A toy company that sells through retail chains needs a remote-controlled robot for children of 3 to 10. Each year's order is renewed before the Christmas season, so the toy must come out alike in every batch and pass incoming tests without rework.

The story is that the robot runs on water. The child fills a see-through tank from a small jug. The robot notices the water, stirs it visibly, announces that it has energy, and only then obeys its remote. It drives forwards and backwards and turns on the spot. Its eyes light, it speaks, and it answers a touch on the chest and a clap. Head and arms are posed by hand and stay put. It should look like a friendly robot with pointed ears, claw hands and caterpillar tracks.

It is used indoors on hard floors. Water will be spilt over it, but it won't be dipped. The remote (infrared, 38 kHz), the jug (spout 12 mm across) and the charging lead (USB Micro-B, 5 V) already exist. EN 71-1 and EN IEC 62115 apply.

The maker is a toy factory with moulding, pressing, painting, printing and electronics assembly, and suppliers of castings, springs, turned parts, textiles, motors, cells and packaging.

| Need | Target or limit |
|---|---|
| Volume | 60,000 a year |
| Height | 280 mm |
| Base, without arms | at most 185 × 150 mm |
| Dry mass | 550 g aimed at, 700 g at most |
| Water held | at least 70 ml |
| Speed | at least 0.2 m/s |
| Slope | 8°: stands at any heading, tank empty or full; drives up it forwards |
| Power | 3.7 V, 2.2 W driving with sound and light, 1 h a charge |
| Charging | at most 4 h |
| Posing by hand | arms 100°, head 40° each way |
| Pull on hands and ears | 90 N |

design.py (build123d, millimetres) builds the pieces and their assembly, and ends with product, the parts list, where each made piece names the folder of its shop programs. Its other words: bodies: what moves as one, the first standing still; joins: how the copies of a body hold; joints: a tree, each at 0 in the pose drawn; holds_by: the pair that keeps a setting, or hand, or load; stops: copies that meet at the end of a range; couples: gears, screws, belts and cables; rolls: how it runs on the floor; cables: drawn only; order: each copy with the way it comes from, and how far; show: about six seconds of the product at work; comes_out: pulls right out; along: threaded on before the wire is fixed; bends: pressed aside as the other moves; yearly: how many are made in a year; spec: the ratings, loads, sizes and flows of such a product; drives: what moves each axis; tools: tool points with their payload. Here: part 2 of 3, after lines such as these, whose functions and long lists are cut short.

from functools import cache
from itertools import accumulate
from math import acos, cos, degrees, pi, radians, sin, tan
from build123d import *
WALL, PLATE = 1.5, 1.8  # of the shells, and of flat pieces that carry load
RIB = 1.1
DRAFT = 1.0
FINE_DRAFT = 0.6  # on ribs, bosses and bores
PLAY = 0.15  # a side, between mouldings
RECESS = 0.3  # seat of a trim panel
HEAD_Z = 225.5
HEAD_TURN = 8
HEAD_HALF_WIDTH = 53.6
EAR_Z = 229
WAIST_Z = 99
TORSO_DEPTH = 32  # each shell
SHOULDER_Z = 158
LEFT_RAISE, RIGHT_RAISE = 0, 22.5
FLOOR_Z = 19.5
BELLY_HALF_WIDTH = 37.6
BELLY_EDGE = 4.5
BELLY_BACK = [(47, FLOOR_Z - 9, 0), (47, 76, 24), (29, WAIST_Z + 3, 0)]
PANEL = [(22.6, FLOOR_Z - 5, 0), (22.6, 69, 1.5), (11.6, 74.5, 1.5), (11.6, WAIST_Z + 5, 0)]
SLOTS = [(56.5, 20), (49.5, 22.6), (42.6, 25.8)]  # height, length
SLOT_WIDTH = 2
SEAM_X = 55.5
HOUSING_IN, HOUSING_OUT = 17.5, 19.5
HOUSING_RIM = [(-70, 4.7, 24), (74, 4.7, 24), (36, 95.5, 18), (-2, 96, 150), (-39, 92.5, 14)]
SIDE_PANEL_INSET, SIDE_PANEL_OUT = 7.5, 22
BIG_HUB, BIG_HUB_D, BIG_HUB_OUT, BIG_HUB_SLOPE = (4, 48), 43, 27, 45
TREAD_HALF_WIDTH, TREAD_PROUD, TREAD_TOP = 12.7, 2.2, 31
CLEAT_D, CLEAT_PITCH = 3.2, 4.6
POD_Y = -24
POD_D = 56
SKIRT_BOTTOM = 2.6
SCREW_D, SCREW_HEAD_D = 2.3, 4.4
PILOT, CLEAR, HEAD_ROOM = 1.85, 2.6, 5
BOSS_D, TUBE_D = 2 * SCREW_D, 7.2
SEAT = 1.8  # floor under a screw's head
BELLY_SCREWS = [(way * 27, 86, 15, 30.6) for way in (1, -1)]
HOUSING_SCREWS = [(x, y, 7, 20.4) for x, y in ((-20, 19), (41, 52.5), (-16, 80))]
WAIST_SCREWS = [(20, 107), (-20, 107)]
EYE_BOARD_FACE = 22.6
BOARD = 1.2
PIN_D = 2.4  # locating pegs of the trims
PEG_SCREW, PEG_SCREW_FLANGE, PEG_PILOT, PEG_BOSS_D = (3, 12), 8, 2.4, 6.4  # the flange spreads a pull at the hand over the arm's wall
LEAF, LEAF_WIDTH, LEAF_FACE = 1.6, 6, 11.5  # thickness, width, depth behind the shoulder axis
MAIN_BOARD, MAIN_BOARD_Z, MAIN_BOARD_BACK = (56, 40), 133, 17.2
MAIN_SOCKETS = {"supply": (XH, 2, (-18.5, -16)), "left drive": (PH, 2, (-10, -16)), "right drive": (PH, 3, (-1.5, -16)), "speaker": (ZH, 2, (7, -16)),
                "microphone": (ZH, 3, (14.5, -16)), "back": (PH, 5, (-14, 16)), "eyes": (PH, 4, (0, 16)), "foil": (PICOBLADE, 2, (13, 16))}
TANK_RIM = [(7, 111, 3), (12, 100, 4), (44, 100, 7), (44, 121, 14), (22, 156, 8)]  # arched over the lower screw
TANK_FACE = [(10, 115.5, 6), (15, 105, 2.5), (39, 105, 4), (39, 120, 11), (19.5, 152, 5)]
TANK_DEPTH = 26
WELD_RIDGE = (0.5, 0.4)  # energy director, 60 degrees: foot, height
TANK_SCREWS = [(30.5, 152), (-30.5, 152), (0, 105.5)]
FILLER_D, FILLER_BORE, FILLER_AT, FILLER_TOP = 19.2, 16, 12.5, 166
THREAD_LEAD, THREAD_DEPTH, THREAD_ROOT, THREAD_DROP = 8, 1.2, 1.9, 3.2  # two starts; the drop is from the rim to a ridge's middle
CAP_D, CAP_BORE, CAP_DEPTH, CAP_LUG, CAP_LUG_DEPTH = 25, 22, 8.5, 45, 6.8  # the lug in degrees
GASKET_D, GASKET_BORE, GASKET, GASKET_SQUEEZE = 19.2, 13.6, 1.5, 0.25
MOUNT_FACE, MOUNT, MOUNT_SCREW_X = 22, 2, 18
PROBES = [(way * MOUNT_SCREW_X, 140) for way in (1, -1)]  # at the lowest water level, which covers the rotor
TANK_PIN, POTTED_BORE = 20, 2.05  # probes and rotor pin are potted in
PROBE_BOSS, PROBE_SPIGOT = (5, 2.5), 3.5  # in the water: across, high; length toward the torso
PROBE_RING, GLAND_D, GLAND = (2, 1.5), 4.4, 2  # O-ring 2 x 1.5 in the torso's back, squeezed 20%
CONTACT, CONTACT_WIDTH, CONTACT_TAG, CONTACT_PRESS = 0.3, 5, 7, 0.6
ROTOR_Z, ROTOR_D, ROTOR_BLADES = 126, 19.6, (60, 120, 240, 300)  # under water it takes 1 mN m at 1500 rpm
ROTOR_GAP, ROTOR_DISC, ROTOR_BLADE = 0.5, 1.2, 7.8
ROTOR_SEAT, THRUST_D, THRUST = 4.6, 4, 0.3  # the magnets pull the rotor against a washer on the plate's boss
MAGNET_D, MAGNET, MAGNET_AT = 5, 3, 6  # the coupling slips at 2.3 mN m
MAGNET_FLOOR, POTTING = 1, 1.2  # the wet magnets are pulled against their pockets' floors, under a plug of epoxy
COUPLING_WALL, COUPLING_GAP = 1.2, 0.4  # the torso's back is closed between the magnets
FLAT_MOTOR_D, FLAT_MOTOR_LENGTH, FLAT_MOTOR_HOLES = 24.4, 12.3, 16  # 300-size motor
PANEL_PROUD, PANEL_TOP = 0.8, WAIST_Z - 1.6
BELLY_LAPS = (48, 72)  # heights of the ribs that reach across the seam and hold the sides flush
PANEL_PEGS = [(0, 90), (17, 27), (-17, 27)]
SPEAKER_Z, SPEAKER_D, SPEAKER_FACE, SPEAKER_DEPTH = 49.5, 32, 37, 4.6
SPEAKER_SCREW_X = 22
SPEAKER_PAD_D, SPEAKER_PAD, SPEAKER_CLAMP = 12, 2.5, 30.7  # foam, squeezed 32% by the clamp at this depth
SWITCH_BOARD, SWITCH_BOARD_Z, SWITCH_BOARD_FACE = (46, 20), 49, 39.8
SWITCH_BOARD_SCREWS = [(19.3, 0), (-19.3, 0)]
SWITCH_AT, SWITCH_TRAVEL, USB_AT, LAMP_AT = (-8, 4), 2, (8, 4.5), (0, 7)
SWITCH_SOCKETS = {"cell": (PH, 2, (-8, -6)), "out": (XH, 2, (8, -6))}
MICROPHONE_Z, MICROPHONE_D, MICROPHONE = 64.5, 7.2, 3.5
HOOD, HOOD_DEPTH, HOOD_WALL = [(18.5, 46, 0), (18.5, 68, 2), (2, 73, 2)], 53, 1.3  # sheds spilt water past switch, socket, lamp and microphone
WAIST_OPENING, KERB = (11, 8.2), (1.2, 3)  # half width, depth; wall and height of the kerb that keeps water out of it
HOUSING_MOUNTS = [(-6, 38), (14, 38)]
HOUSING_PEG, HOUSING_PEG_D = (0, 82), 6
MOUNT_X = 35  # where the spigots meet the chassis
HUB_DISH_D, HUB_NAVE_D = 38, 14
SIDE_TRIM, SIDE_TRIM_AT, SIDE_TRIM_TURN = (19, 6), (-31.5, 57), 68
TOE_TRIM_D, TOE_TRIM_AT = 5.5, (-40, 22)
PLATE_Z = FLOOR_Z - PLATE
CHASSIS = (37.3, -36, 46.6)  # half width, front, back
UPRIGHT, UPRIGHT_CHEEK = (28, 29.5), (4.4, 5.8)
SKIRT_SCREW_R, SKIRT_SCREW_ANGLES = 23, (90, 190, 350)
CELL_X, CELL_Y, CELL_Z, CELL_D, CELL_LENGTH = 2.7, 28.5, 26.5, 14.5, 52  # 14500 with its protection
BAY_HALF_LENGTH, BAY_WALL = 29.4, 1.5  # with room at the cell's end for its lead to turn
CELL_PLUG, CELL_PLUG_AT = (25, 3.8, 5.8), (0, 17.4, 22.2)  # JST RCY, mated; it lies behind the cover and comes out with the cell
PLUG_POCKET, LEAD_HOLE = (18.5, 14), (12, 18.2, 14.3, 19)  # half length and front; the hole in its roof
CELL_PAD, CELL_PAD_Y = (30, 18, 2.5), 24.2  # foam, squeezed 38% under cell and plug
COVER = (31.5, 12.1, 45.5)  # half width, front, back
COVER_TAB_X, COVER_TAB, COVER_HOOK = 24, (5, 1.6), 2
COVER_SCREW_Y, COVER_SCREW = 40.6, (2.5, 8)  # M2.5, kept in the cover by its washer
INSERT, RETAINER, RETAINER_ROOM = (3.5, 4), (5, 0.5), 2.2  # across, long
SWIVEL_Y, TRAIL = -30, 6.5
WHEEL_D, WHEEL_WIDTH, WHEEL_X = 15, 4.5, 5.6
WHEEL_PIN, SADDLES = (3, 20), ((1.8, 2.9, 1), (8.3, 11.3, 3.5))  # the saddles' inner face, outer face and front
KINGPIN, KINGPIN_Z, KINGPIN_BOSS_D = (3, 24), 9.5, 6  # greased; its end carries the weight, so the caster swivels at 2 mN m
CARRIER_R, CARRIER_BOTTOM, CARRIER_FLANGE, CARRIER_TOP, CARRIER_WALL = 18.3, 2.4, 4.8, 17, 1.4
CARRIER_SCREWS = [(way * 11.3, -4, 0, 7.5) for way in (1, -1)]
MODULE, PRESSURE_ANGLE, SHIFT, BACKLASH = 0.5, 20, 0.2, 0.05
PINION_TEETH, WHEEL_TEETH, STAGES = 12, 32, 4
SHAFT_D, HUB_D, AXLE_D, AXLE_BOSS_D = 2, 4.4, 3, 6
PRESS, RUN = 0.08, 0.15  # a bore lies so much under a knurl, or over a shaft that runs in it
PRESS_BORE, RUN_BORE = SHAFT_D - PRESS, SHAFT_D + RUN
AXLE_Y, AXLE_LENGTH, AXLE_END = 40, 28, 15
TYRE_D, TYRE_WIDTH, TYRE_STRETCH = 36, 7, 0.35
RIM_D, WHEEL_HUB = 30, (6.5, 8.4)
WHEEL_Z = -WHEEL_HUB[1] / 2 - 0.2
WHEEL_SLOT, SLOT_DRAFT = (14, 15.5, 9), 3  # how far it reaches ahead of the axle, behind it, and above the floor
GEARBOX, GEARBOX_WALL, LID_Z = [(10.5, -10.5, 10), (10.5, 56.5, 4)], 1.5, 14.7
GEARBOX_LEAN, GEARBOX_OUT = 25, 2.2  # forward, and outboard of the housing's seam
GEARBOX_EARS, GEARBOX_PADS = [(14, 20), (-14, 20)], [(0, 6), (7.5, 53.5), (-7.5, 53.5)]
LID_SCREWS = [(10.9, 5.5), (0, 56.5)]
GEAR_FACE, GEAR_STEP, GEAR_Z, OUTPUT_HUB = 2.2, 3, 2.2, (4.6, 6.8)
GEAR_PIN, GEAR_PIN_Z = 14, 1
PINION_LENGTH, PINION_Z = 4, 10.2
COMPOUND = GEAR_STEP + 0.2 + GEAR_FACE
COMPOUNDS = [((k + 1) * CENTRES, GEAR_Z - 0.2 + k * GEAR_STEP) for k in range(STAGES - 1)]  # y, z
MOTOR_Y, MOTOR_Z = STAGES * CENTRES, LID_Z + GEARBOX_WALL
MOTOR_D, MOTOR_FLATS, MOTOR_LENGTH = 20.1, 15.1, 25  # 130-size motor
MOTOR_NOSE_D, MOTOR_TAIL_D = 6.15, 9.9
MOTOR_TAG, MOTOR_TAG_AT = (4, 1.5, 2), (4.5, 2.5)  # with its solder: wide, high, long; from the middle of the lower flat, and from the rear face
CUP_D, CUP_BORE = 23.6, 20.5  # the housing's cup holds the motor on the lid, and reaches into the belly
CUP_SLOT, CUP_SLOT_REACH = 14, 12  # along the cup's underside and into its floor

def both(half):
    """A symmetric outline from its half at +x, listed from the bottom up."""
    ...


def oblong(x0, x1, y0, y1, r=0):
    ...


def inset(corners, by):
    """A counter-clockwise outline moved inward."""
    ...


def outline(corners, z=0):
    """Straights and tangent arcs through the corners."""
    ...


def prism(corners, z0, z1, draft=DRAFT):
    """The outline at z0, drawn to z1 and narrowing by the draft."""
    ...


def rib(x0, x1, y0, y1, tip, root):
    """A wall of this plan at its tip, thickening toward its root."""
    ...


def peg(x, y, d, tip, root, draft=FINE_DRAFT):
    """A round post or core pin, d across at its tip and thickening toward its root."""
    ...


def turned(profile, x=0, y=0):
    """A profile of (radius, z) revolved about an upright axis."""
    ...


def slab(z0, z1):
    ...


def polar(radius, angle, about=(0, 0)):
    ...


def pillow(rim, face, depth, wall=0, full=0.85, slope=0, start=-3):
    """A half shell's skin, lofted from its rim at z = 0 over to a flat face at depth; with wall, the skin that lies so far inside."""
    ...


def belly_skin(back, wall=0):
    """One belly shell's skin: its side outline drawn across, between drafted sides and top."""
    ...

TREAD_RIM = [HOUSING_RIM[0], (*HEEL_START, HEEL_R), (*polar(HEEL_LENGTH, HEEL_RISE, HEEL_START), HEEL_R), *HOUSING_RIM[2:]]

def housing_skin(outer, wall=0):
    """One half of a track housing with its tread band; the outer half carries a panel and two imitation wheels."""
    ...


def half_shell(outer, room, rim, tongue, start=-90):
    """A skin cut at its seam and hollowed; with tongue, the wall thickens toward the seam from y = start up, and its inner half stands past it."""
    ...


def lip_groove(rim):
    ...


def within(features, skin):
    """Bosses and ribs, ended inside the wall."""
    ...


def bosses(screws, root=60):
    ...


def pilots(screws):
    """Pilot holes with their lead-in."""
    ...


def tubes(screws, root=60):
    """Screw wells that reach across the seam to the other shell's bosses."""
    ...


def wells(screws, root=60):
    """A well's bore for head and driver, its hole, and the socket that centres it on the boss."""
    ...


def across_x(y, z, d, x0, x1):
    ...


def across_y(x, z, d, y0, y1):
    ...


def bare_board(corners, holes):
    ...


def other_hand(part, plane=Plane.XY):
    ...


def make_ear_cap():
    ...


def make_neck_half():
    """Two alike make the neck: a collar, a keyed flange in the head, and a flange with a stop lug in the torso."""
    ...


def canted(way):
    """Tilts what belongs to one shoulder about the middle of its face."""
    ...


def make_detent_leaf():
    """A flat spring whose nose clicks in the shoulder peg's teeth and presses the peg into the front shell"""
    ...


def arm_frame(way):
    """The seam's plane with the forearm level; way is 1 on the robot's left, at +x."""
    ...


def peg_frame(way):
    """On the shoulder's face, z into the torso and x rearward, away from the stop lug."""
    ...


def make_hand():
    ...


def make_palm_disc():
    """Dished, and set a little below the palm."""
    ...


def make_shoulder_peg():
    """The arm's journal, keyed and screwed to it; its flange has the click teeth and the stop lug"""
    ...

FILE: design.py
# Tank

@cache
def tank_skin(wall=0):
    return pillow(both(TANK_RIM), both(TANK_FACE), TANK_DEPTH, wall, 0.92)


def filler_bore():
    return Pos(0, 0, FILLER_AT) * Rot(-90, 0, 0) * peg(0, 0, FILLER_BORE, TANK_RIM[-1][1] - 4.5, FILLER_TOP + 1)


def helical(section, span):
    """A section of (radius, z) swept along the filler's thread, over span degrees about +x."""
    rise = THREAD_LEAD * span / 360
    face = Face(Wire.make_polygon([(r, 0, z) for r, z in section]))
    return Pos(0, 0, -rise / 2) * Rot(0, 0, -span / 2) * Solid.sweep(face, Edge.make_helix(THREAD_LEAD, rise, FILLER_D / 2), is_frenet=True)


def flank(radius):
    """Half the width of the thread's ridge at this radius."""
    return (THREAD_ROOT + FILLER_D / 2 - radius) / 2


def filler_thread():
    """Two ridges that run out before the mould's parting."""
    root, tip = FILLER_D / 2 - 0.3, FILLER_D / 2 + THREAD_DEPTH
    ridge = helical([(root, -flank(root)), (tip, -flank(tip)), (tip, flank(tip)), (root, flank(root))], 160)
    ridge &= prism([(0, -9.4, 0), (12, -8.8, 0), (12, 8.8, 0), (0, 9.4, 0)], -5, 5, 0)
    return [Plane((0, FILLER_TOP - THREAD_DROP, FILLER_AT), x_dir=(0, 0, way), z_dir=(0, 1, 0)) * ridge for way in (1, -1)]


def make_tank():
    level, top = PROBES[0][1], TANK_RIM[-1][1]
    with BuildPart() as tank:
        add(tank_skin() & slab(0, 50))
        add(across_y(0, FILLER_AT, FILLER_D, top - 4, FILLER_TOP))
        add(filler_thread())
        add(prism(oblong(-FILLER_D / 2 - 0.6, FILLER_D / 2 + 0.6, top - 1.2, top + 0.3), FILLER_AT, 0, FINE_DRAFT))  # foot of the neck
        add([tank_skin(WALL), filler_bore()], mode=Mode.SUBTRACT)
        add(peg(0, ROTOR_Z, HUB_D, 12.3, TANK_DEPTH - 1))
        add(peg(0, ROTOR_Z, RUN_BORE, 11, 19.6, 0), mode=Mode.SUBTRACT)
        add([rib(x - 3, x + 3, level - 0.5, level + 0.5, TANK_DEPTH + 0.4, TANK_DEPTH - 0.5) for x in range(-18, 19, 9)])  # dashed minimum mark
    return tank.part


def make_tank_plate():
    """The tank's flat side, with tongue and ridge for the weld, its lugs and the probes' bosses"""
    rim, (foot, height) = both(TANK_RIM), WELD_RIDGE
    with BuildPart() as plate:
        with BuildSketch():
            add(Face(outline(both(TANK_RIM[2:]))))
            for x, y in TANK_SCREWS[:2]:
                SlotCenterPoint((x * 0.85, y - 2.6), (x, y), 9)
            with Locations(*TANK_SCREWS):
                Circle(CLEAR / 2, mode=Mode.SUBTRACT)
        extrude(amount=-WALL)
        add(prism(inset(rim, WALL + 0.1), 0, 1.5, 3) - prism(inset(rim, WALL + 1.3), -0.5, 2, 0))
        add(prism(inset(rim, (WALL - foot) / 2), 0, height, 30) - prism(inset(rim, (WALL + foot) / 2), 0, height, -30))
        add([peg(0, ROTOR_Z, THRUST_D, ROTOR_SEAT - THRUST, -0.5), *(peg(x, y, *PROBE_BOSS, -0.5) for x, y in PROBES)])
        add([peg(x, y, GLAND_D - 0.2, -WALL - PROBE_SPIGOT, -0.5) for x, y in PROBES])
        add([peg(0, ROTOR_Z, POTTED_BORE, -0.6, 6, 0), *(peg(x, y, POTTED_BORE, -7, 4, 0) for x, y in PROBES)], mode=Mode.SUBTRACT)
    return plate.part


def cap_windows(grow=0, bottom=-CAP_LUG_DEPTH):
    """The mould's way in to the cap's two lugs, outside the seal."""
    inner, outer = FILLER_D / 2 + 0.2 - grow, CAP_BORE / 2 + 0.15 + grow
    section = Face(Wire.make_polygon([(inner, 0, bottom), (outer, 0, bottom), (outer + 0.15, 0, PLATE + 1), (inner - 0.15, 0, PLATE + 1)]))
    return [Rot(0, 0, turn - CAP_LUG / 2) * Solid.revolve(section, CAP_LUG, Axis.Z) for turn in (0, 180)]


def make_cap():
    """Two lugs run under the filler's thread; its origin is on the gasket's seat"""
    tip, root, ridge_z = FILLER_D / 2 + 0.25, CAP_BORE / 2 + 0.5, GASKET_SQUEEZE - GASKET - THREAD_DROP - 0.05
    lug = (Pos(0, 0, ridge_z) * helical([(tip, -flank(tip)), (root, -flank(root)), (root, -4), (tip, -4)], CAP_LUG)) & slab(-CAP_LUG_DEPTH, 0)
    with BuildPart() as cap:
        add(peg(0, 0, CAP_D, PLATE, -CAP_DEPTH, DRAFT))
        fillet(cap.edges().sort_by(Axis.Z)[-1], 0.6)
        add([peg(*polar(CAP_D / 2, a), 1.5, 0.5, -CAP_DEPTH, DRAFT) for a in range(0, 360, 20)])
        add([peg(0, 0, CAP_BORE, 0, -CAP_DEPTH - 1), *cap_windows()], mode=Mode.SUBTRACT)
        add([lug, Rot(0, 0, 180) * lug])
        add(peg(0, 0, GASKET_BORE + 0.4, -3, 0.5, 0) - peg(0, 0, GASKET_BORE - 2, -4, 1, 0))  # spigot for the gasket
    return cap.part


def make_gasket():
    with BuildPart() as gasket:
        Cylinder(GASKET_D / 2, GASKET, align=(Align.CENTER, Align.CENTER, Align.MAX))
        Hole(GASKET_BORE / 2)
    return gasket.part


def magnet_pockets(floor, mouth):
    return [peg(way * MAGNET_AT, 0, MAGNET_D + 0.1, floor, mouth) for way in (1, -1)]


def magnet_bar(z0, z1):
    half, r = ROTOR_D / 2 - 0.1, ROTOR_D / 2 - MAGNET_AT
    return prism(oblong(-half, half, -r, r, r - 0.2), z0, z1)


def make_rotor():
    """A paddle wheel with two magnets potted in blind pockets"""
    r, bore, disc, floor = ROTOR_D / 2, RUN_BORE / 2 + 0.05, ROTOR_GAP + ROTOR_DISC, ROTOR_GAP + MAGNET_FLOOR
    with BuildPart() as rotor:
        add(turned([(0, ROTOR_GAP), (r, ROTOR_GAP), (r - 0.05, disc), (3.4, disc), (3.3, 6), (2.4, 6), (2.3, 12), (0, 12)]))
        add(magnet_bar(ROTOR_GAP, floor + MAGNET + POTTING))
        add([Rot(0, 0, angle) * rib(2, r - 0.3, -0.6, 0.6, ROTOR_BLADE, disc - 0.5) for angle in ROTOR_BLADES])
        add([*magnet_pockets(floor, 7), turned([(0, 0), (2.41, 0), (2.35, ROTOR_SEAT), (bore, ROTOR_SEAT), (bore, 12), (0, 12)])], mode=Mode.SUBTRACT)
    return rotor.part


def make_magnet_carrier():
    """On the rotor motor's shaft; its origin is the face toward the tank"""
    with BuildPart() as carrier:
        add([magnet_bar(0, -MAGNET - 1), peg(0, 0, 4.6, -6.6, -1)])
        add([*magnet_pockets(-MAGNET, 1), bored(PRESS_BORE, -6.6, 0)], mode=Mode.SUBTRACT)
    return carrier.part


def make_motor_mount():
    with BuildPart() as mount:
        with BuildSketch():
            SlotCenterToCenter(2 * MOUNT_SCREW_X, 8)
            Circle(FLAT_MOTOR_D / 2)
            Circle(3.2, mode=Mode.SUBTRACT)
            with GridLocations(2 * MOUNT_SCREW_X, 0, 2, 1):
                Circle(CLEAR / 2, mode=Mode.SUBTRACT)
            with GridLocations(0, FLAT_MOTOR_HOLES, 1, 2):
                Circle(1.1, mode=Mode.SUBTRACT)
        extrude(amount=-MOUNT)
        edge = MOUNT_SCREW_X - CONTACT_WIDTH / 2 - 0.1
        add([rib(way * (edge - RIB), way * edge, -3.5, 3.5, -MOUNT - 1, -1) for way in (1, -1)])  # the contacts lie against these
    return mount.part


CONTACT_OUTLINE = oblong(-CONTACT_WIDTH / 2, CONTACT_WIDTH / 2, -CONTACT_TAG - 2, PROBES[0][1] - ROTOR_Z + 2.5, 1)
CONTACT_HOLES = [(0, CLEAR), (-CONTACT_TAG, 1.2)]  # y, diameter


def make_probe_contact():
    """A leaf under a screw of the motor mount, with a solder tag; the probe comes against it as the tank goes on"""
    with BuildPart() as contact:
        with BuildSketch():
            add(Face(outline(CONTACT_OUTLINE)))
            for y, d in CONTACT_HOLES:
                with Locations((0, y)):
                    Circle(d / 2, mode=Mode.SUBTRACT)
        extrude(amount=CONTACT)
    return contact.part


# Belly

def belly_openings():
    """Notches in the seam for the cables and the housings' pegs."""
    half, depth = WAIST_OPENING
    return [prism(oblong(-half, half, WAIST_Z - 4, WAIST_Z + KERB[1] + 1), -3, depth), *(across_x(HOUSING_PEG[1], 0, HOUSING_PEG_D + 0.3, way * 34, way * 41) for way in (1, -1))]


def spigot_hole(back, way, end=40):
    y, z = HOUSING_MOUNTS[back]
    return across_x(z, abs(y), TUBE_D + 0.3, way * 34.5, way * end)


def cup_window(way, end=40):
    y, z = polar(MOTOR_Y, 90 + GEARBOX_LEAN, (AXLE_Y, TYRE_D / 2))
    return across_x(z, y, CUP_D + 1, way * 34.5, way * end)


def belly_extent():
    return prism(oblong(-50, 50, FLOOR_Z, 130), 0, 60, FINE_DRAFT)


def belly_shell(back, inside):
    with BuildPart() as shell:
        add((belly_skin(back) & belly_extent()) - belly_skin(back, WALL))
        add(within(inside, belly_skin(back, 1.2)))
        add([prism(oblong(x - 5.8, x + 5.8, WAIST_Z - 1.2, y + 4.5, 1), 0, WALL, 0) for x, y in WAIST_SCREWS])  # lugs into the torso
        add([rib(x + way * 4.1, x + way * 5.6, WAIST_Z - 1, y + 3, 8, 1) for x, y in WAIST_SCREWS for way in (1, -1)])  # their cheeks
        half, depth = (size + KERB[0] for size in WAIST_OPENING)
        add(prism(oblong(-half, half, WAIST_Z - 1, WAIST_Z + KERB[1]), 0, depth))
        add([*belly_openings(), spigot_hole(back, 1), spigot_hole(back, -1)], mode=Mode.SUBTRACT)
    return shell.part


def make_belly_front():
    posts = [(way * SPEAKER_SCREW_X, SPEAKER_Z, SPEAKER_CLAMP, 41.4) for way in (1, -1)]
    side = BELLY_HALF_WIDTH - WALL - 0.1
    laps = [rib(way * (side - RIB), way * (side + 0.5), y - RIB / 2, y + RIB / 2, -2, 50) - prism(oblong(way * side, way * 50, 0, WAIST_Z), 0, -3, 0)
            for way in (1, -1) for y in BELLY_LAPS]
    with BuildPart() as shell:
        add(belly_shell(False, [*bosses(BELLY_SCREWS + posts), *laps, peg(0, SPEAKER_Z, SPEAKER_D + 2.6, SPEAKER_FACE - 3, 50)]))
        add([peg(x, y, BOSS_D + 0.3, 9.5, 1) for x, y in WAIST_SCREWS])
        add((prism(both(PANEL), 20, 60, 0) & prism(oblong(-50, 50, 0, PANEL_TOP + PLAY), 0, 60, 0)) - belly_skin(False, RECESS), mode=Mode.SUBTRACT)
        add([peg(0, SPEAKER_Z, SPEAKER_D + 0.2, SPEAKER_FACE, 30), peg(0, SPEAKER_Z, SPEAKER_D - 2.6, 50, 30)], mode=Mode.SUBTRACT)
        add([*pilots(BELLY_SCREWS + posts + [(x, y, 0, 8.3) for x, y in WAIST_SCREWS]), *(peg(x, y, PIN_D + 0.1, 20, 50, 0) for x, y in PANEL_PEGS)], mode=Mode.SUBTRACT)
    return shell.part


def make_belly_back():
    wall, (sx, sy), (ux, uy), (lx, ly) = BELLY_BACK[0][0] - WALL, SWITCH_AT, USB_AT, LAMP_AT
    posts = [(x, SWITCH_BOARD_Z + y, SWITCH_BOARD_FACE, wall + 0.5) for x, y in SWITCH_BOARD_SCREWS]
    with BuildPart() as shell:
        add(belly_shell(True, [*tubes(BELLY_SCREWS), *bosses(posts), peg(0, MICROPHONE_Z, MICROPHONE_D + 2, wall - MICROPHONE, 50)]))
        add(prism(both(HOOD), wall + 0.3, HOOD_DEPTH) - prism(inset(both([(HOOD[0][0], 0, 0), *HOOD[1:]]), HOOD_WALL + 0.2), wall, HOOD_DEPTH + 1, -DRAFT))
        add([*wells(BELLY_SCREWS), *pilots(posts), *(peg(x, y, CLEAR, -1, 3, 0) for x, y in WAIST_SCREWS), cup_window(1), cup_window(-1)], mode=Mode.SUBTRACT)
        with BuildSketch(Plane((0, SWITCH_BOARD_Z, wall - 1))):  # switch, charging socket and lamp
            with Locations((sx, sy)):
                RectangleRounded(3 + SWITCH_TRAVEL, 3, 0.5)
            with Locations((ux, uy)):
                RectangleRounded(8.4, 3.6, 1)
            with Locations((lx, ly)):
                Circle(1)
        extrude(amount=4, mode=Mode.SUBTRACT)
        add(peg(0, MICROPHONE_Z, MICROPHONE_D - 0.2, wall, 35, 0).fuse(peg(0, MICROPHONE_Z, 1.6, 50, 40, 0)), mode=Mode.SUBTRACT)
    return shell.part


def make_belly_panel():
    slots = [oblong(-length / 2, length / 2, z - SLOT_WIDTH / 2, z + SLOT_WIDTH / 2, 0.9) for z, length in SLOTS]
    with BuildPart() as panel:
        add(belly_skin(False, -PANEL_PROUD) & prism(inset(both(PANEL), PLAY), 20, 60, 0))
        add(prism(oblong(-50, 50, FLOOR_Z + 0.5, PANEL_TOP), 0, 60, 0), mode=Mode.INTERSECT)
        add(belly_skin(False, RECESS), mode=Mode.SUBTRACT)
        add([(peg(x, y, PIN_D, 20, 50, 0) & belly_skin(False, 0)) - belly_skin(False, 3) for x, y in PANEL_PEGS])
        add([prism(slot, 35, 50, 0) for slot in slots], mode=Mode.SUBTRACT)
        add([prism(inset(slot, -0.8), 35, 50, 0) - belly_skin(False, 0.3 - PANEL_PROUD) for slot in slots], mode=Mode.SUBTRACT)
    return panel.part


def make_speaker_clamp():
    with BuildPart() as clamp:
        with BuildSketch():
            SlotCenterToCenter(2 * SPEAKER_SCREW_X, 8)
            with GridLocations(2 * SPEAKER_SCREW_X, 0, 2, 1):
                Circle(CLEAR / 2, mode=Mode.SUBTRACT)
        extrude(amount=-PLATE)
    return clamp.part


def make_speaker_pad():
    with BuildPart() as pad:
        Cylinder(SPEAKER_PAD_D / 2, SPEAKER_PAD, align=(Align.CENTER, Align.CENTER, Align.MIN))
    return pad.part


def make_switch_board():
    width, height = SWITCH_BOARD
    with BuildPart() as board:
        add(bare_board(oblong(-width / 2, width / 2, -height / 2, height / 2, 2), SWITCH_BOARD_SCREWS))
        with Locations(SWITCH_AT), GridLocations(8.2, 0, 2, 1):
            Hole(0.75)  # the switch's lugs
    return board.part


# Track housings: the left outer and the right inner half, and their mirror images

GEARBOX_PLACE = Pos(AXLE_Y, TYRE_D / 2, -GEARBOX_OUT) * Rot(0, 0, GEARBOX_LEAN)
CUP_FLOOR = MOTOR_Z + MOTOR_LENGTH


def wheel_slot():
    """In the outer half's heel"""
    ahead, behind, top = WHEEL_SLOT
    return prism(oblong(AXLE_Y - ahead, AXLE_Y + behind, -2, top), -3, GEARBOX_OUT - WHEEL_Z + TYRE_WIDTH / 2 + 0.8, SLOT_DRAFT)


def cup_slot():
    """The way for the motor's tail, its tags and their leads; it faces down, so that water runs out"""
    half = CUP_SLOT / 2
    return GEARBOX_PLACE * prism(both([(half, MOTOR_Y - CUP_SLOT_REACH, 1), (half, MOTOR_Y + half, half - 0.1)]), CUP_FLOOR + WALL, MOTOR_Z + 1, -SLOT_DRAFT)


def cleats(outer):
    """The tread's ribs, evenly spaced from the toe round under the housing."""
    path, clear = outline(inset(TREAD_RIM, 0.6 - TREAD_PROUD)), CLEAT_D / 2 + 0.5
    spots = [path.position_at(k * CLEAT_PITCH / path.length) for k in range(int(path.length / CLEAT_PITCH))]
    at_wheel = lambda p: outer and -WHEEL_SLOT[0] - clear < p.X - AXLE_Y < WHEEL_SLOT[1] + clear
    return [peg(p.X, p.Y, CLEAT_D - 0.4, TREAD_HALF_WIDTH - 0.4, -1, DRAFT) for p in spots if p.Y < TREAD_TOP - 1.5 and not at_wheel(p)]


def housing_shell(outer, inside):
    with BuildPart() as shell:
        add(half_shell(housing_skin(outer).fuse(*cleats(outer)), housing_skin(outer, WALL), HOUSING_RIM, not outer, TREAD_TOP))
        add(within(inside, housing_skin(outer, 1.2)))
    return shell.part


def side_trim_place():
    return Pos(*SIDE_TRIM_AT, SIDE_PANEL_OUT) * Rot(0, 0, SIDE_TRIM_TURN)


SIDE_TRIM_PEGS = [(5, 0), (-5, 0)]


@cache
def make_left_housing_outer():
    with BuildPart() as shell:
        add(housing_shell(True, [*bosses(HOUSING_SCREWS), peg(AXLE_Y, TYRE_D / 2, WHEEL_HUB[0], GEARBOX_OUT + WHEEL_HUB[1] + 0.8, 40)]))
        add([wheel_slot(), peg(AXLE_Y, TYRE_D / 2, AXLE_D + 0.8, SIDE_PANEL_OUT - PLATE, 0)], mode=Mode.SUBTRACT)  # the boss catches the axle's end in a fall
        add([*pilots(HOUSING_SCREWS), lip_groove(HOUSING_RIM) & prism(oblong(-90, 90, TREAD_TOP - 2.5, 110), -5, 5, 0)], mode=Mode.SUBTRACT)
        add(peg(*BIG_HUB, HUB_DISH_D, BIG_HUB_OUT - RECESS, 30, 0), mode=Mode.SUBTRACT)
        add(peg(*BIG_HUB, HUB_NAVE_D - 2, BIG_HUB_OUT + 0.2, BIG_HUB_OUT - 0.9, 45))
        add([peg(x, y, HEAD_ROOM + 0.6, 20, 30, 0) for x, y in HOUSING_MOUNTS], mode=Mode.SUBTRACT)  # the driver's way to the chassis screws
        add([peg(*TOE_TRIM_AT, PIN_D + 0.1, 20, 30, 0), *(side_trim_place() * peg(x, y, PIN_D + 0.1, -3, 1, 0) for x, y in SIDE_TRIM_PEGS)], mode=Mode.SUBTRACT)
    return shell.part


SPIGOT_END = SEAM_X - MOUNT_X


@cache
def make_right_housing_inner():
    posts, side = [(x, y, GEARBOX_WALL, 10) for x, y in GEARBOX_EARS], GEARBOX_OUT + HOUSING_IN
    seats = [*bosses(posts, side), *(peg(x, y, 3, MOTOR_Z, side) for x, y in GEARBOX_PADS)]
    with BuildPart() as shell:
        add(housing_shell(False, [*tubes(HOUSING_SCREWS), *(GEARBOX_PLACE * seat for seat in seats)]))
        add(GEARBOX_PLACE * peg(0, MOTOR_Y, CUP_D, CUP_FLOOR + WALL, side - 1))
        add([GEARBOX_PLACE * peg(x, y, PIN_D, end + WALL, side + 1) for x, y, _, end in posts], mode=Mode.SUBTRACT)
        add([GEARBOX_PLACE * hole for hole in (*pilots(posts), peg(0, MOTOR_Y, CUP_BORE, CUP_FLOOR, MOTOR_Z + 1))], mode=Mode.SUBTRACT)
        add(cup_slot(), mode=Mode.SUBTRACT)
        add([*(peg(x, y, TUBE_D, SPIGOT_END, HOUSING_IN - 1) for x, y in HOUSING_MOUNTS), peg(*HOUSING_PEG, HOUSING_PEG_D, SPIGOT_END, HOUSING_IN - 1)])
        add([*wells(HOUSING_SCREWS), peg(*HOUSING_PEG, HOUSING_PEG_D - 2.6, SPIGOT_END - 1.4, 10)], mode=Mode.SUBTRACT)
        add([peg(x, y, HEAD_ROOM, SPIGOT_END - SEAT, 10).fuse(peg(x, y, CLEAR, 12, 25, 0)) for x, y in HOUSING_MOUNTS], mode=Mode.SUBTRACT)
    return shell.part


def make_right_housing_outer():
    return other_hand(make_left_housing_outer(), Plane.YZ)


def make_left_housing_inner():
    return other_hand(make_right_housing_inner(), Plane.YZ)


def make_side_trim():
    length, width = SIDE_TRIM
    with BuildPart() as trim:
        add(prism(oblong(-length / 2, length / 2, -width / 2, width / 2, 2.5), 0, 2, 15))
        add([peg(x, y, PIN_D, -2.5, 0.5, 0) for x, y in SIDE_TRIM_PEGS])
    return trim.part


def make_toe_trim():
    with BuildPart() as trim:
        add(turned([(0, -2.5), (PIN_D / 2, -2.5), (PIN_D / 2, 0), (TOE_TRIM_D / 2, 0), (TOE_TRIM_D / 2 - 0.3, 1.2), (0, 1.2)]))
    return trim.part


# Chassis and pod

SKIRT_SCREWS = [polar(SKIRT_SCREW_R, angle, (0, POD_Y)) for angle in SKIRT_SCREW_ANGLES]
INSERT_Z = PLATE_Z + RETAINER_ROOM


def cell_bay(wall=0):
    """The cell's room and the plug's lower pocket ahead of it"""
    floor, half, (pocket, front) = PLATE_Z + (0.5 if wall > 1 else -1), CELL_D / 2 + 0.6, PLUG_POCKET
    bay = prism(inset(oblong(-BAY_HALF_LENGTH, BAY_HALF_LENGTH, CELL_Y - half, CELL_Y + half, 1), -wall), floor, CELL_Z + CELL_D / 2 + wall)
    return bay.fuse(prism(inset(oblong(-pocket, pocket, front, CELL_Y, 1), -wall), floor, CELL_PLUG_AT[2] + CELL_PLUG[2] / 2 + wall))

def make_chassis():
    half, front, back = CHASSIS
    (y0, mount_z), (y1, _) = HOUSING_MOUNTS
    pin_top, cell_end, (tab_width, tab) = KINGPIN_Z + KINGPIN[1], CELL_X - CELL_LENGTH / 2 - 0.4, COVER_TAB
    with BuildPart() as chassis:
        with BuildSketch(Plane.XY.offset(PLATE_Z)):
            add(Face(outline(oblong(-half, half, front, back, BELLY_EDGE))))
            with Locations((0, POD_Y)):
                Circle(POD_D / 2)
            with Locations(*SKIRT_SCREWS):
                Circle(CLEAR / 2, mode=Mode.SUBTRACT)
            with Locations((COVER_TAB_X, COVER[1] - 0.1), (-COVER_TAB_X, COVER[1] - 0.1)):
                Rectangle(tab_width + 0.4, tab + COVER_HOOK + 0.4, align=(Align.CENTER, Align.MIN), mode=Mode.SUBTRACT)
        extrude(amount=PLATE)
        add([cell_bay(BAY_WALL), peg(0, COVER_SCREW_Y, 2 * INSERT[0] + 0.6, INSERT_Z + INSERT[1] + 2.4, FLOOR_Z - 0.5)])
        add(peg(0, SWIVEL_Y, KINGPIN_BOSS_D + 0.4, pin_top + PLATE, FLOOR_Z - 0.5))  # the kingpin's tower and its ribs
        add([rib(-x, x, SWIVEL_Y - ahead, SWIVEL_Y + behind, FLOOR_Z + 7, FLOOR_Z - 0.5) for x, ahead, behind in ((16, RIB / 2, RIB / 2), (RIB / 2, 0, 20))])
        for way in (1, -1):  # uprights for the housings' screws
            near, far = UPRIGHT_CHEEK
            add(rib(way * UPRIGHT[0], way * UPRIGHT[1], y0 - far + 0.5, y1 + far - 0.5, mount_z + 3.5, FLOOR_Z - 0.5))
            add([rib(way * (UPRIGHT[0] - 2.5), way * MOUNT_X, a, b, mount_z + 3.5, FLOOR_Z - 0.5) for a, b in ((y0 - far, y0 - near), (y1 + near, y1 + far))])
            sideways = Plane((0, 0, mount_z), x_dir=(0, 1, 0), z_dir=(way, 0, 0))
            screws = [(y, 0, MOUNT_X, UPRIGHT[0] - 1) for y in (y0, y1)]
            add([sideways * boss for boss in bosses(screws, UPRIGHT[0] + 1)])
            add([sideways * hole for hole in pilots(screws)], mode=Mode.SUBTRACT)
        add([cell_bay(), prism(oblong(*LEAD_HOLE, 1), CELL_PLUG_AT[2], CELL_Z + 1, 0)], mode=Mode.SUBTRACT)
        add(rib(cell_end - RIB, cell_end, CELL_Y + 3.5, CELL_Y + CELL_D / 2 + 1, FLOOR_Z, CELL_Z + CELL_D / 2 + 0.5))  # keeps the cell off its lead
        r = (KINGPIN[0] + RUN) / 2
        add(turned([(0, PLATE_Z), (r + 0.5, PLATE_Z), (r, PLATE_Z + 0.5), (r, pin_top), (0, pin_top)], 0, SWIVEL_Y), mode=Mode.SUBTRACT)
        add([peg(0, COVER_SCREW_Y, d, top, PLATE_Z - 1, 0) for d, top in ((RETAINER[0] + 0.4, INSERT_Z), (INSERT[0], INSERT_Z + INSERT[1] + 1))], mode=Mode.SUBTRACT)
    return chassis.part


def make_cell_cover():
    """Hooked into the chassis at the front, and screwed at the back"""
    (half, front, back), (width, tab), hook = COVER, COVER_TAB, PLATE + 0.1
    with BuildPart() as cover:
        with BuildSketch():
            add(Face(outline(oblong(-half, half, front, back, 3))))
            with Locations((0, COVER_SCREW_Y)):
                Circle(COVER_SCREW[0] / 2 + 0.2, mode=Mode.SUBTRACT)
        extrude(amount=-PLATE)
        for x in (COVER_TAB_X, -COVER_TAB_X):
            add([prism(oblong(x - width / 2, x + width / 2, start, front + tab), z0, z1, 0) for start, z0, z1 in ((front, 0, hook), (front - COVER_HOOK, hook, hook + tab))])
    return cover.part


def make_cell_pad():
    with BuildPart() as pad:
        with BuildSketch():
            RectangleRounded(*CELL_PAD[:2], 1)
        extrude(amount=CELL_PAD[2])
    return pad.part


def make_skirt():
    r, floor = POD_D / 2, SKIRT_BOTTOM + 1.4
    screws = [(x, y - POD_Y, PLATE_Z, floor) for x, y in SKIRT_SCREWS]
    with BuildPart() as skirt:
        add(turned([(0, SKIRT_BOTTOM), (r - 0.8, SKIRT_BOTTOM), (r - 0.25, SKIRT_BOTTOM + 0.6), (r, PLATE_Z), (r - 1.5, PLATE_Z), (r - 1.75, floor), (0, floor)]))
        add(bosses(screws, SKIRT_BOTTOM + 1))
        add([Rot(0, 0, angle) * rib(24.6, r - 1, -0.5, 0.5, PLATE_Z - 1, SKIRT_BOTTOM + 1) for angle in SKIRT_SCREW_ANGLES])
        add([*pilots(screws), peg(0, SWIVEL_Y - POD_Y, 2 * CARRIER_R + 1, 0, floor + 1, 0)], mode=Mode.SUBTRACT)
    return skirt.part


PIN_Z = WHEEL_D / 2
UNDER_PIN = Pos(0, 0, PIN_Z) * Rot(0, 180, 0)


def saddles(root):
    return [rib(way * inner, way * outer, front, TRAIL + 3, PIN_Z, root) for inner, outer, front in SADDLES for way in (1, -1)]


def wheel_pin_bore():
    d, length = WHEEL_PIN
    return across_x(TRAIL, PIN_Z, d + 0.05, -length / 2 - PLAY, length / 2 + PLAY)


def make_carrier_tray():
    """The caster's lower half; its flange rests on the skirt's lip only while the robot is lifted"""
    r, floor, flange = CARRIER_R, CARRIER_BOTTOM + 1.2, CARRIER_FLANGE
    with BuildPart() as tray:
        add(turned([(0, CARRIER_BOTTOM), (r - 0.5, CARRIER_BOTTOM), (r, flange), (r + 1.5, flange), (r + 1.5, flange + 1.2), (r + 0.1, flange + 1.2), (r, PIN_Z),
                    (r - 1.3, PIN_Z), (r - 1.4, floor), (0, floor)]))
        add([UNDER_PIN * tube for tube in tubes(CARRIER_SCREWS, PIN_Z - floor + 0.5)])
        add([UNDER_PIN * well for well in wells(CARRIER_SCREWS, PIN_Z)], mode=Mode.SUBTRACT)
        add(saddles(floor - 0.5))
        add([prism(oblong(way * (WHEEL_X - 2.6), way * (WHEEL_X + 2.6), TRAIL - 7, TRAIL + 7, 0.5), 1, floor + 0.1, 0) for way in (1, -1)], mode=Mode.SUBTRACT)
        add(wheel_pin_bore(), mode=Mode.SUBTRACT)
    return tray.part


def carrier_room(wall):
    return turned([(0, PIN_Z - 1), (CARRIER_R + 0.1 - wall, PIN_Z - 1), (CARRIER_R - 0.7 - wall, CARRIER_TOP - wall), (0, CARRIER_TOP - wall)])


def make_carrier_dome():
    """The caster's upper half, with the kingpin's seat"""
    screws, r = [(x, y, PIN_Z, PIN_Z + end) for x, y, _, end in CARRIER_SCREWS], (KINGPIN[0] - PRESS / 2) / 2
    with BuildPart() as dome:
        add((carrier_room(0) & slab(PIN_Z, 40)) - carrier_room(CARRIER_WALL))
        add([feature & carrier_room(0.7) for feature in (*bosses(screws), *saddles(40), peg(0, 0, KINGPIN_BOSS_D, KINGPIN_Z - CARRIER_WALL, 40))])
        add([*pilots(screws), wheel_pin_bore()], mode=Mode.SUBTRACT)
        add(turned([(0, KINGPIN_Z), (r, KINGPIN_Z), (r, CARRIER_TOP - 0.4), (r + 0.4, CARRIER_TOP), (0, CARRIER_TOP)]), mode=Mode.SUBTRACT)
    return dome.part


def spoked(bore, hub, rim, width, hub_width, wall):
    """The section of a wheel with a middle web, drafted to both sides."""
    half = [(bore / 2, hub_width / 2 - 0.3), (bore / 2 + 0.3, hub_width / 2), (hub / 2, hub_width / 2), (hub / 2 + 0.1, wall / 2), (rim / 2 - wall - 0.1, wall / 2),
            (rim / 2 - wall, width / 2), (rim / 2 - 0.1, width / 2)]
    return [*half, (rim / 2, 0), *((r, -z) for r, z in reversed(half))]


def make_support_wheel():
    with BuildPart() as wheel:
        add(turned(spoked(WHEEL_PIN[0] + 0.2, 6, WHEEL_D, WHEEL_WIDTH, WHEEL_WIDTH + 0.5, 1.6)))
    return wheel.part


# Gearbox and gears, alike in both housings

def make_gearbox_base():
    """A tray for the train, with two ears that sit on the housing's posts"""
    floor, plan = GEARBOX_WALL, both(GEARBOX)
    screws = [(x, y, LID_Z, floor) for x, y in LID_SCREWS]
    with BuildPart() as base:
        add(prism(plan, 0, LID_Z, FINE_DRAFT))
        with BuildSketch():
            for x, y in GEARBOX_EARS:
                SlotCenterPoint((x * 0.8, y), (x, y), TUBE_D + 0.4)
        extrude(amount=floor)
        add([peg(x, y, TUBE_D, floor + 1.2, 1) for x, y in GEARBOX_EARS])
        add(prism(inset(plan, 1.4), floor, LID_Z + 1, -FINE_DRAFT), mode=Mode.SUBTRACT)
        add([*bosses(screws, 0), *(peg(0, y, HUB_D, z - 0.1, 1) for y, z in COMPOUNDS), peg(0, 0, AXLE_BOSS_D, GEAR_Z - 0.1, 1)])
        add([*pilots(screws), bored(AXLE_D + RUN, 0, GEAR_Z - 0.1), *(peg(0, y, SHAFT_D + 0.05, GEAR_PIN_Z, LID_Z, 0) for y, _ in COMPOUNDS)], mode=Mode.SUBTRACT)
        add([peg(x, y, CLEAR, -1, floor + 1, 0).fuse(peg(x, y, BOSS_D + 0.2, floor, floor + 1.3, 10)) for x, y in GEARBOX_EARS], mode=Mode.SUBTRACT)
    return base.part


def make_gearbox_lid():
    """With the inboard bearings and the motor's cradle"""
    top, inside, flat = GEAR_PIN_Z + GEAR_PIN + 0.2, GEARBOX[0][0] - 1.4, MOTOR_FLATS / 2
    with BuildPart() as lid:
        with BuildSketch(Plane.XY.offset(LID_Z)):
            add(Face(outline(inset(both(GEARBOX), 0.15))))
            with Locations(*LID_SCREWS):
                Circle(HEAD_ROOM / 2)
                Circle(CLEAR / 2, mode=Mode.SUBTRACT)
        extrude(amount=GEARBOX_WALL)
        add([peg(0, 0, AXLE_BOSS_D, GEAR_Z + OUTPUT_HUB[1] + 0.2, LID_Z + 0.5), *(peg(0, y, HUB_D, z + COMPOUND + 0.2, LID_Z + 0.5) for y, z in COMPOUNDS)])
        add([prism(oblong(way * (inside - RIB), way * inside, y - 3, y + 3), LID_Z + 0.5, LID_Z - 1.5, 0) for way in (1, -1) for y in (15, 47)])
        add([prism(oblong(-4.5, 4.5, MOTOR_Y + way * (flat + 0.08), MOTOR_Y + way * (flat + 1.6)), MOTOR_Z, MOTOR_Z + 8, FINE_DRAFT) for way in (1, -1)])
        add([bored(AXLE_D + RUN, GEAR_Z + OUTPUT_HUB[1] + 0.2, MOTOR_Z), peg(0, MOTOR_Y, MOTOR_NOSE_D + 0.12, LID_Z - 1, MOTOR_Z + 1, 0)], mode=Mode.SUBTRACT)
        add([turned([(0, z), (r + 0.3, z), (r, z + 0.3), (r, top), (0, top)], 0, y) for y, base in COMPOUNDS for r, z in [(SHAFT_D / 2 + 0.025, base + COMPOUND + 0.2)]], mode=Mode.SUBTRACT)
    return lid.part


def involute(angle):
    return tan(angle) - angle


def tooth_angle(teeth, shift, radius):
    """Half the angle of an involute tooth at this radius, in degrees."""
    pitch, alpha = MODULE * teeth / 2, radians(PRESSURE_ANGLE)
    width = MODULE * (pi / 2 + 2 * shift * tan(alpha)) - BACKLASH
    return degrees(width / 2 / pitch + involute(alpha) - involute(acos(min(pitch * cos(alpha) / radius, 1))))


@cache
def spur(teeth):
    """A spur gear's section with a tooth on +x; pinions are shifted out and wheels in."""
    shift, pitch = SHIFT if teeth == PINION_TEETH else -SHIFT, MODULE * teeth / 2
    root, base, tip = pitch + MODULE * (shift - 1.25), pitch * cos(radians(PRESSURE_ANGLE)), pitch + MODULE * (shift + 1)
    edges = []
    for k in range(teeth):
        up, down, following = ([polar(r, (k + on) * 360 / teeth + way * tooth_angle(teeth, shift, r)) for r in (root, base, (base + tip) / 2, tip)] for on, way in ((0, -1), (0, 1), (1, -1)))
        edges += [Edge.make_line(up[0], up[1]), Edge.make_three_point_arc(*up[1:]), Edge.make_line(up[3], down[3]),
                  Edge.make_three_point_arc(*down[:0:-1]), Edge.make_line(down[1], down[0]), Edge.make_line(down[0], following[0])]
    return Face(Wire(edges))


def bored(d, z0, z1):
    """A bore with a lead-in at both ends."""
    r = d / 2
    return turned([(0, z0), (r + 0.3, z0), (r, z0 + 0.3), (r, z1 - 0.3), (r + 0.3, z1), (0, z1)])


def make_pinion():
    with BuildPart() as pinion:
        extrude(spur(PINION_TEETH), amount=PINION_LENGTH)
        add(bored(PRESS_BORE, 0, PINION_LENGTH), mode=Mode.SUBTRACT)
    return pinion.part


def make_compound_gear():
    with BuildPart() as gear:
        extrude(spur(PINION_TEETH), amount=COMPOUND)
        extrude(Pos(0, 0, COMPOUND - GEAR_FACE) * spur(WHEEL_TEETH), amount=GEAR_FACE)
        add(bored(RUN_BORE, 0, COMPOUND), mode=Mode.SUBTRACT)
    return gear.part


def make_output_gear():
    with BuildPart() as gear:
        extrude(spur(WHEEL_TEETH), amount=GEAR_FACE)
        add(peg(0, 0, *OUTPUT_HUB, 1))
        add(bored(AXLE_D - PRESS, 0, OUTPUT_HUB[1]), mode=Mode.SUBTRACT)
    return gear.part


def make_drive_wheel():
    with BuildPart() as wheel:
        add(turned(spoked(AXLE_D - PRESS, WHEEL_HUB[0], RIM_D, TYRE_WIDTH, WHEEL_HUB[1], 1.3)))
    return wheel.part


def make_tyre():
    with BuildPart() as tyre:
        Cylinder(TYRE_D / 2, TYRE_WIDTH)
        fillet(tyre.edges().filter_by(GeomType.CIRCLE), 1.2)
        Hole(RIM_D / 2 - TYRE_STRETCH)
    return tyre.part


def steel_pin(d, length):
    with BuildPart() as pin:
        Cylinder(d / 2, length, align=(Align.CENTER, Align.CENTER, Align.MIN))
        chamfer(pin.edges().filter_by(GeomType.CIRCLE), d / 10)
    return pin.part


def make_axle():
    return steel_pin(AXLE_D, AXLE_LENGTH)  # knurled under wheel and output gear



def make_screw(length):
    r, head = SCREW_D / 2, SCREW_HEAD_D / 2
    with BuildPart() as screw:
        add(turned([(0, -length), (0.25, -length), (r, 1.8 - length), (r, 0), (head, 0), (head, 1.1), (1.45, 1.9), (0, 1.9)]))
        add([prism(oblong(-a, a, -b, b), 0.9, 2, 0) for a, b in ((1.1, 0.25), (0.25, 1.1))], mode=Mode.SUBTRACT)
    return screw.part


def make_peg_screw():
    (d, length), flange = PEG_SCREW, PEG_SCREW_FLANGE / 2
    with BuildPart() as screw:
        add(turned([(0, -length), (0.3, -length), (d / 2, 2 - length), (d / 2, 0), (flange, 0), (flange, 0.7), (2.8, 0.8), (2.6, 1.7), (1.7, 2.4), (0, 2.4)]))
        add([prism(oblong(-a, a, -b, b), 1, 3, 0) for a, b in ((1.4, 0.3), (0.3, 1.4))], mode=Mode.SUBTRACT)
    return screw.part


def make_pan_screw(d, length):
    """ISO 7045."""
    r, height = d / 2, round(0.82 * d, 1)
    with BuildPart() as screw:
        add(turned([(0, -length), (r - 0.25, -length), (r, 0.25 - length), (r, 0), (d, 0), (d, 0.45 * height), (0.6 * d, height), (0, height)]))
    return screw.part


def make_sleeve(d, length, bore):
    with BuildPart() as sleeve:
        Cylinder(d / 2, length, align=(Align.CENTER, Align.CENTER, Align.MAX))
        Hole(bore / 2)
    return sleeve.part


def make_probe_ring():
    bore, cord = PROBE_RING
    with BuildPart() as seal:
        Torus((bore + cord) / 2, cord / 2)
    return seal.part


MOTOR_TAGS = [(way * MOTOR_TAG_AT[0], (MOTOR_FLATS + MOTOR_TAG[1]) / 2, MOTOR_TAG_AT[1] - MOTOR_LENGTH) for way in (1, -1)]


def make_motor():
    with BuildPart() as can:
        Cylinder(MOTOR_D / 2, MOTOR_LENGTH, align=(Align.CENTER, Align.CENTER, Align.MAX))
        Box(MOTOR_D + 1, MOTOR_FLATS, 60, mode=Mode.INTERSECT)
        add([peg(0, 0, MOTOR_NOSE_D, 1.6, -1, 0), peg(0, 0, MOTOR_TAIL_D, -MOTOR_LENGTH - 2.3, -20, 0)])
        add([peg(0, 0, SHAFT_D + 0.06, -MOTOR_LENGTH, 2, 0), peg(0, 0, 13.6, -MOTOR_LENGTH + 2, -1, 0)], mode=Mode.SUBTRACT)
        with Locations(*MOTOR_TAGS):
            Box(*MOTOR_TAG)
    return can.part


def make_armature(d, inside, outside):
    r = SHAFT_D / 2
    with BuildPart() as armature:
        add(turned([(0, -inside), (r, -inside), (r, 2.1 - inside), (2, 2.1 - inside), (2, -0.7 * inside), (d / 2, -0.7 * inside), (d / 2, -1.1), (r, -1.1), (r, outside), (0, outside)]))
    return armature.part


def make_flat_motor():
    with BuildPart() as can:
        Cylinder(FLAT_MOTOR_D / 2, FLAT_MOTOR_LENGTH, align=(Align.CENTER, Align.CENTER, Align.MAX))
        add(peg(0, 0, 6.2, 1.2, -1, 0))
        add([peg(0, 0, SHAFT_D + 0.06, -11.6, 2, 0), peg(0, 0, 12.6, -9.6, -1, 0), *(peg(0, way * FLAT_MOTOR_HOLES / 2, 2, -2.5, 1, 0) for way in (1, -1))], mode=Mode.SUBTRACT)
    return can.part


def make_round(d, height):
    with BuildPart() as part:
        Cylinder(d / 2, height, align=(Align.CENTER, Align.CENTER, Align.MIN))
        chamfer(part.edges().filter_by(GeomType.CIRCLE), 0.15)
    return part.part


def make_speaker():
    r = SPEAKER_D / 2
    with BuildPart() as speaker:
        add(turned([(0, -1), (r - 2, -0.3), (r - 2, 0), (r, 0), (r, -2), (9, -2.8), (8, -SPEAKER_DEPTH), (0, -SPEAKER_DEPTH)]))
    return speaker.part


def make_socket(series, pins):
    """A keyed header with its plug in."""
    pitch, ends, depth, height, mated = series
    length = pitch * (pins - 1) + ends
    with BuildPart() as socket:
        Box(length, depth, height, align=(Align.CENTER, Align.CENTER, Align.MIN))
        Box(length - 1.1, depth - 1.1, mated, align=(Align.CENTER, Align.CENTER, Align.MIN))
    return socket.part


def make_cell_plug():
    length, width, height = CELL_PLUG
    with BuildPart() as plug:
        Box(length, width - 1.2, height - 0.6)
        with Locations((3, 0)):
            Box(length - 6, width, height)
    return plug.part


def make_usb_socket():
    """USB Micro-B, upright."""
    with BuildPart() as socket:
        add(prism(oblong(-3.75, 3.75, -1.25, 1.25, 0.5), 0, 6.8, 0))
        add(prism(oblong(-3.45, 3.45, -0.93, 0.93, 0.3), 3, 7, 0), mode=Mode.SUBTRACT)
    return socket.part


def make_switch():
    with BuildPart() as switch:
        Box(8.6, 4.4, 4.7, align=(Align.CENTER, Align.CENTER, Align.MIN))
        add(prism(oblong(-1 - SWITCH_TRAVEL / 2, 1 + SWITCH_TRAVEL / 2, -1.05, 1.05), 2, 5, 0), mode=Mode.SUBTRACT)
    return switch.part


def make_switch_knob():
    with BuildPart() as knob:
        add(prism(oblong(-1, 1, -1, 1), 2.05, 9, 0))
    return knob.part


# Places

FRONT = Plane.XZ.location
REAR = Plane((0, 0, 0), x_dir=(-1, 0, 0), z_dir=(0, 1, 0)).location
LEFT = Plane.YZ.location
RIGHT = Plane((0, 0, 0), x_dir=(0, -1, 0), z_dir=(-1, 0, 0)).location
OVER = Rot(180, 0, 0)
NECK = Rot(0, 0, HEAD_TURN)
HEAD = Pos(0, 0, HEAD_Z) * NECK
FACE = HEAD * FRONT
LEFT_EAR, RIGHT_EAR = (HEAD * Pos(way * (HEAD_HALF_WIDTH + 0.1), 0, EAR_Z - HEAD_Z) * side for way, side in ((1, LEFT), (-1, RIGHT)))
LEFT_SWING, RIGHT_SWING = (peg_frame(way) * Rot(0, 0, way * angle) * peg_frame(way).inverse() for way, angle in ((1, LEFT_RAISE), (-1, RIGHT_RAISE)))
LEFT_ARM, RIGHT_ARM = LEFT_SWING * arm_frame(1), RIGHT_SWING * arm_frame(-1)
PEGS = [LEFT_SWING * peg_frame(1), RIGHT_SWING * peg_frame(-1)]
LEAVES = [FRONT * canted(way) * Pos(0, SHOULDER_Z, -LEAF_FACE) * Rot(0, 0, turn) for way, turn in ((1, 0), (-1, 180))]
MAIN = REAR * Pos(0, MAIN_BOARD_Z, -MAIN_BOARD_BACK)
EYES = FACE * Pos(0, 0, EYE_BOARD_FACE - BOARD)
SWITCHES = REAR * Pos(0, SWITCH_BOARD_Z, SWITCH_BOARD_FACE - BOARD)
TANK = REAR * Pos(0, 0, TORSO_DEPTH + WALL)
CAP = Pos(0, TORSO_DEPTH + WALL + FILLER_AT, FILLER_TOP + GASKET - GASKET_SQUEEZE) * Rot(0, 0, 90)
ROTOR = TANK * Pos(0, ROTOR_Z)
MOUNT_PLACE = REAR * Pos(0, ROTOR_Z, MOUNT_FACE)
CONTACTS = [MOUNT_PLACE * Pos(way * MOUNT_SCREW_X, 0, -MOUNT - CONTACT) for way in (1, -1)]
COUPLING = REAR * Pos(0, ROTOR_Z, TORSO_DEPTH - COUPLING_WALL - COUPLING_GAP)
LEFT_OUT, LEFT_IN, RIGHT_OUT, RIGHT_IN = Pos(SEAM_X, 0) * LEFT, Pos(SEAM_X, 0) * RIGHT, Pos(-SEAM_X, 0) * RIGHT, Pos(-SEAM_X, 0) * LEFT
HOUSINGS = [(LEFT_OUT, 1), (RIGHT_OUT, -1)]
POD = Pos(0, POD_Y)
CASTER = Pos(0, SWIVEL_Y)
DRIVES = [LEFT_IN * Pos(-AXLE_Y, TYRE_D / 2, -GEARBOX_OUT) * Rot(0, 0, -GEARBOX_LEAN), RIGHT_IN * GEARBOX_PLACE]
MOTORS = [drive * Pos(0, MOTOR_Y, MOTOR_Z) * OVER for drive in DRIVES]
STAGE = WHEEL_TEETH / PINION_TEETH
# From the output gear up the train, the turn at which each pinion's teeth stand in the gaps of the wheel below
TURNS = list(accumulate(range(STAGES), lambda below, _: 270 + 180 / PINION_TEETH + (90 - below) * STAGE, initial=0))[1:]

if __name__ == "__main__":
    short, screw, long = make_screw(6), make_screw(8), make_screw(10)
    neck_half, ear_cap, leaf, hand, palm, shoulder_peg = make_neck_half(), make_ear_cap(), make_detent_leaf(), make_hand(), make_palm_disc(), make_shoulder_peg()
    side_trim, toe_trim, support_wheel, contact = make_side_trim(), make_toe_trim(), make_support_wheel(), make_probe_contact()
    gearbox_base, gearbox_lid, pinion, compound, output_gear = make_gearbox_base(), make_gearbox_lid(), make_pinion(), make_compound_gear(), make_output_gear()
    axle, drive_wheel, tyre, motor, armature = make_axle(), make_drive_wheel(), make_tyre(), make_motor(), make_armature(13, MOTOR_LENGTH - 0.05, 9.5)
    magnet, tank_pin, gear_pin, probe_ring = make_round(MAGNET_D, MAGNET), steel_pin(SHAFT_D, TANK_PIN), steel_pin(SHAFT_D, GEAR_PIN), make_probe_ring()
    motor_screw, peg_screw = make_pan_screw(2, 4), make_peg_screw()
    sockets = {name: make_socket(series, pins) for name, (series, pins, _) in MAIN_SOCKETS.items()}
    on_main = {name: MAIN * Pos(*at, BOARD) for name, (*_, at) in MAIN_SOCKETS.items()}
    on_switches = {name: SWITCHES * Pos(*at) * OVER for name, (*_, at) in SWITCH_SOCKETS.items()}
    assembly = Compound(children=[
        Location() * make_chassis(),  # Chassis-1
        POD * make_skirt(),  # Skirt-1
        *[Pos(x, y, FLOOR_Z) * screw for x, y in SKIRT_SCREWS],  # Skirt screw
        CASTER * make_carrier_tray(),  # Carrier tray-1
        CASTER * make_carrier_dome(),  # Carrier dome-1
        *[CASTER * UNDER_PIN * Pos(x, y, SEAT) * screw for x, y, *_ in CARRIER_SCREWS],  # Carrier screw
        CASTER * Pos(0, 0, KINGPIN_Z) * steel_pin(*KINGPIN),  # Kingpin-1
        CASTER * Pos(-WHEEL_PIN[1] / 2, TRAIL, PIN_Z) * LEFT * steel_pin(*WHEEL_PIN),  # Wheel pin-1
        *[CASTER * Pos(way * WHEEL_X, TRAIL, PIN_Z) * LEFT * support_wheel for way in (1, -1)],  # Support wheel
        *[drive * gearbox_base for drive in DRIVES],  # Gearbox base
        *[drive * gearbox_lid for drive in DRIVES],  # Gearbox lid
        *[drive * Pos(0, 0, AXLE_END - AXLE_LENGTH) * axle for drive in DRIVES],  # Axle
        *[drive * Pos(0, 0, GEAR_Z) * output_gear for drive in DRIVES],  # Output gear
        *[drive * Pos(0, 0, WHEEL_Z) * drive_wheel for drive in DRIVES],  # Drive wheel
        *[drive * Pos(0, 0, WHEEL_Z) * tyre for drive in DRIVES],  # Tyre
        *[drive * Pos(0, y, GEAR_PIN_Z) * gear_pin for drive in DRIVES for y, _ in COMPOUNDS],  # Gear pin
        *[drive * Pos(0, y, z) * Rot(0, 0, turn) * compound for drive in DRIVES for (y, z), turn in zip(COMPOUNDS, TURNS)],  # Compound gear
        *[drive * Pos(0, MOTOR_Y, PINION_Z) * Rot(0, 0, TURNS[-1]) * pinion for drive in DRIVES],  # Pinion
        *[place * motor for place in MOTORS],  # Drive motor
        *[place * armature for place in MOTORS],  # Drive motor shaft
        *[drive * Pos(x, y, MOTOR_Z) * screw for drive in DRIVES for x, y in LID_SCREWS],  # Lid screw
        *[drive * Pos(x, y) * OVER * screw for drive in DRIVES for x, y in GEARBOX_EARS],  # Gearbox screw
        Pos(CELL_X - CELL_LENGTH / 2, CELL_Y, CELL_Z) * LEFT * make_round(CELL_D, CELL_LENGTH),  # Cell-1
        Pos(*CELL_PLUG_AT) * make_cell_plug(),  # Cell plug-1
        Pos(0, 0, PLATE_Z) * make_cell_cover(),  # Cell cover-1
        Pos(0, CELL_PAD_Y, PLATE_Z) * make_cell_pad(),  # Cell pad-1
        Pos(0, COVER_SCREW_Y, INSERT_Z) * OVER * make_sleeve(*INSERT, COVER_SCREW[0]),  # Cover insert-1
        Pos(0, COVER_SCREW_Y, PLATE_Z) * OVER * make_sleeve(*RETAINER, COVER_SCREW[0]),  # Retaining washer-1
        Pos(0, COVER_SCREW_Y, PLATE_Z - PLATE) * OVER * make_pan_screw(*COVER_SCREW),  # Cover screw-1
        FRONT * make_belly_front(),  # Belly front-1
        FRONT * make_belly_panel(),  # Belly panel-1
        FRONT * Pos(0, SPEAKER_Z, SPEAKER_FACE) * make_speaker(),  # Speaker-1
        FRONT * Pos(0, SPEAKER_Z, SPEAKER_CLAMP) * make_speaker_clamp(),  # Speaker clamp-1
        FRONT * Pos(0, SPEAKER_Z, SPEAKER_CLAMP) * make_speaker_pad(),  # Speaker pad-1
        *[FRONT * Pos(way * SPEAKER_SCREW_X, SPEAKER_Z, SPEAKER_CLAMP - PLATE) * OVER * screw for way in (1, -1)],  # Speaker screw
        REAR * make_belly_back(),  # Belly back-1
        REAR * Pos(0, MICROPHONE_Z, BELLY_BACK[0][0] - WALL - MICROPHONE) * make_round(MICROPHONE_D, MICROPHONE),  # Microphone-1
        SWITCHES * make_switch_board(),  # Switch board-1
        SWITCHES * Pos(*SWITCH_AT, BOARD) * make_switch(),  # Switch-1
        SWITCHES * Pos(*SWITCH_AT, BOARD) * Pos(SWITCH_TRAVEL / 2, 0) * make_switch_knob(),  # Switch knob-1
        SWITCHES * Pos(*USB_AT, BOARD) * make_usb_socket(),  # Charging socket-1
        on_switches["cell"] * sockets["left drive"],  # Socket-1
        on_switches["out"] * sockets["supply"],  # Supply socket-1
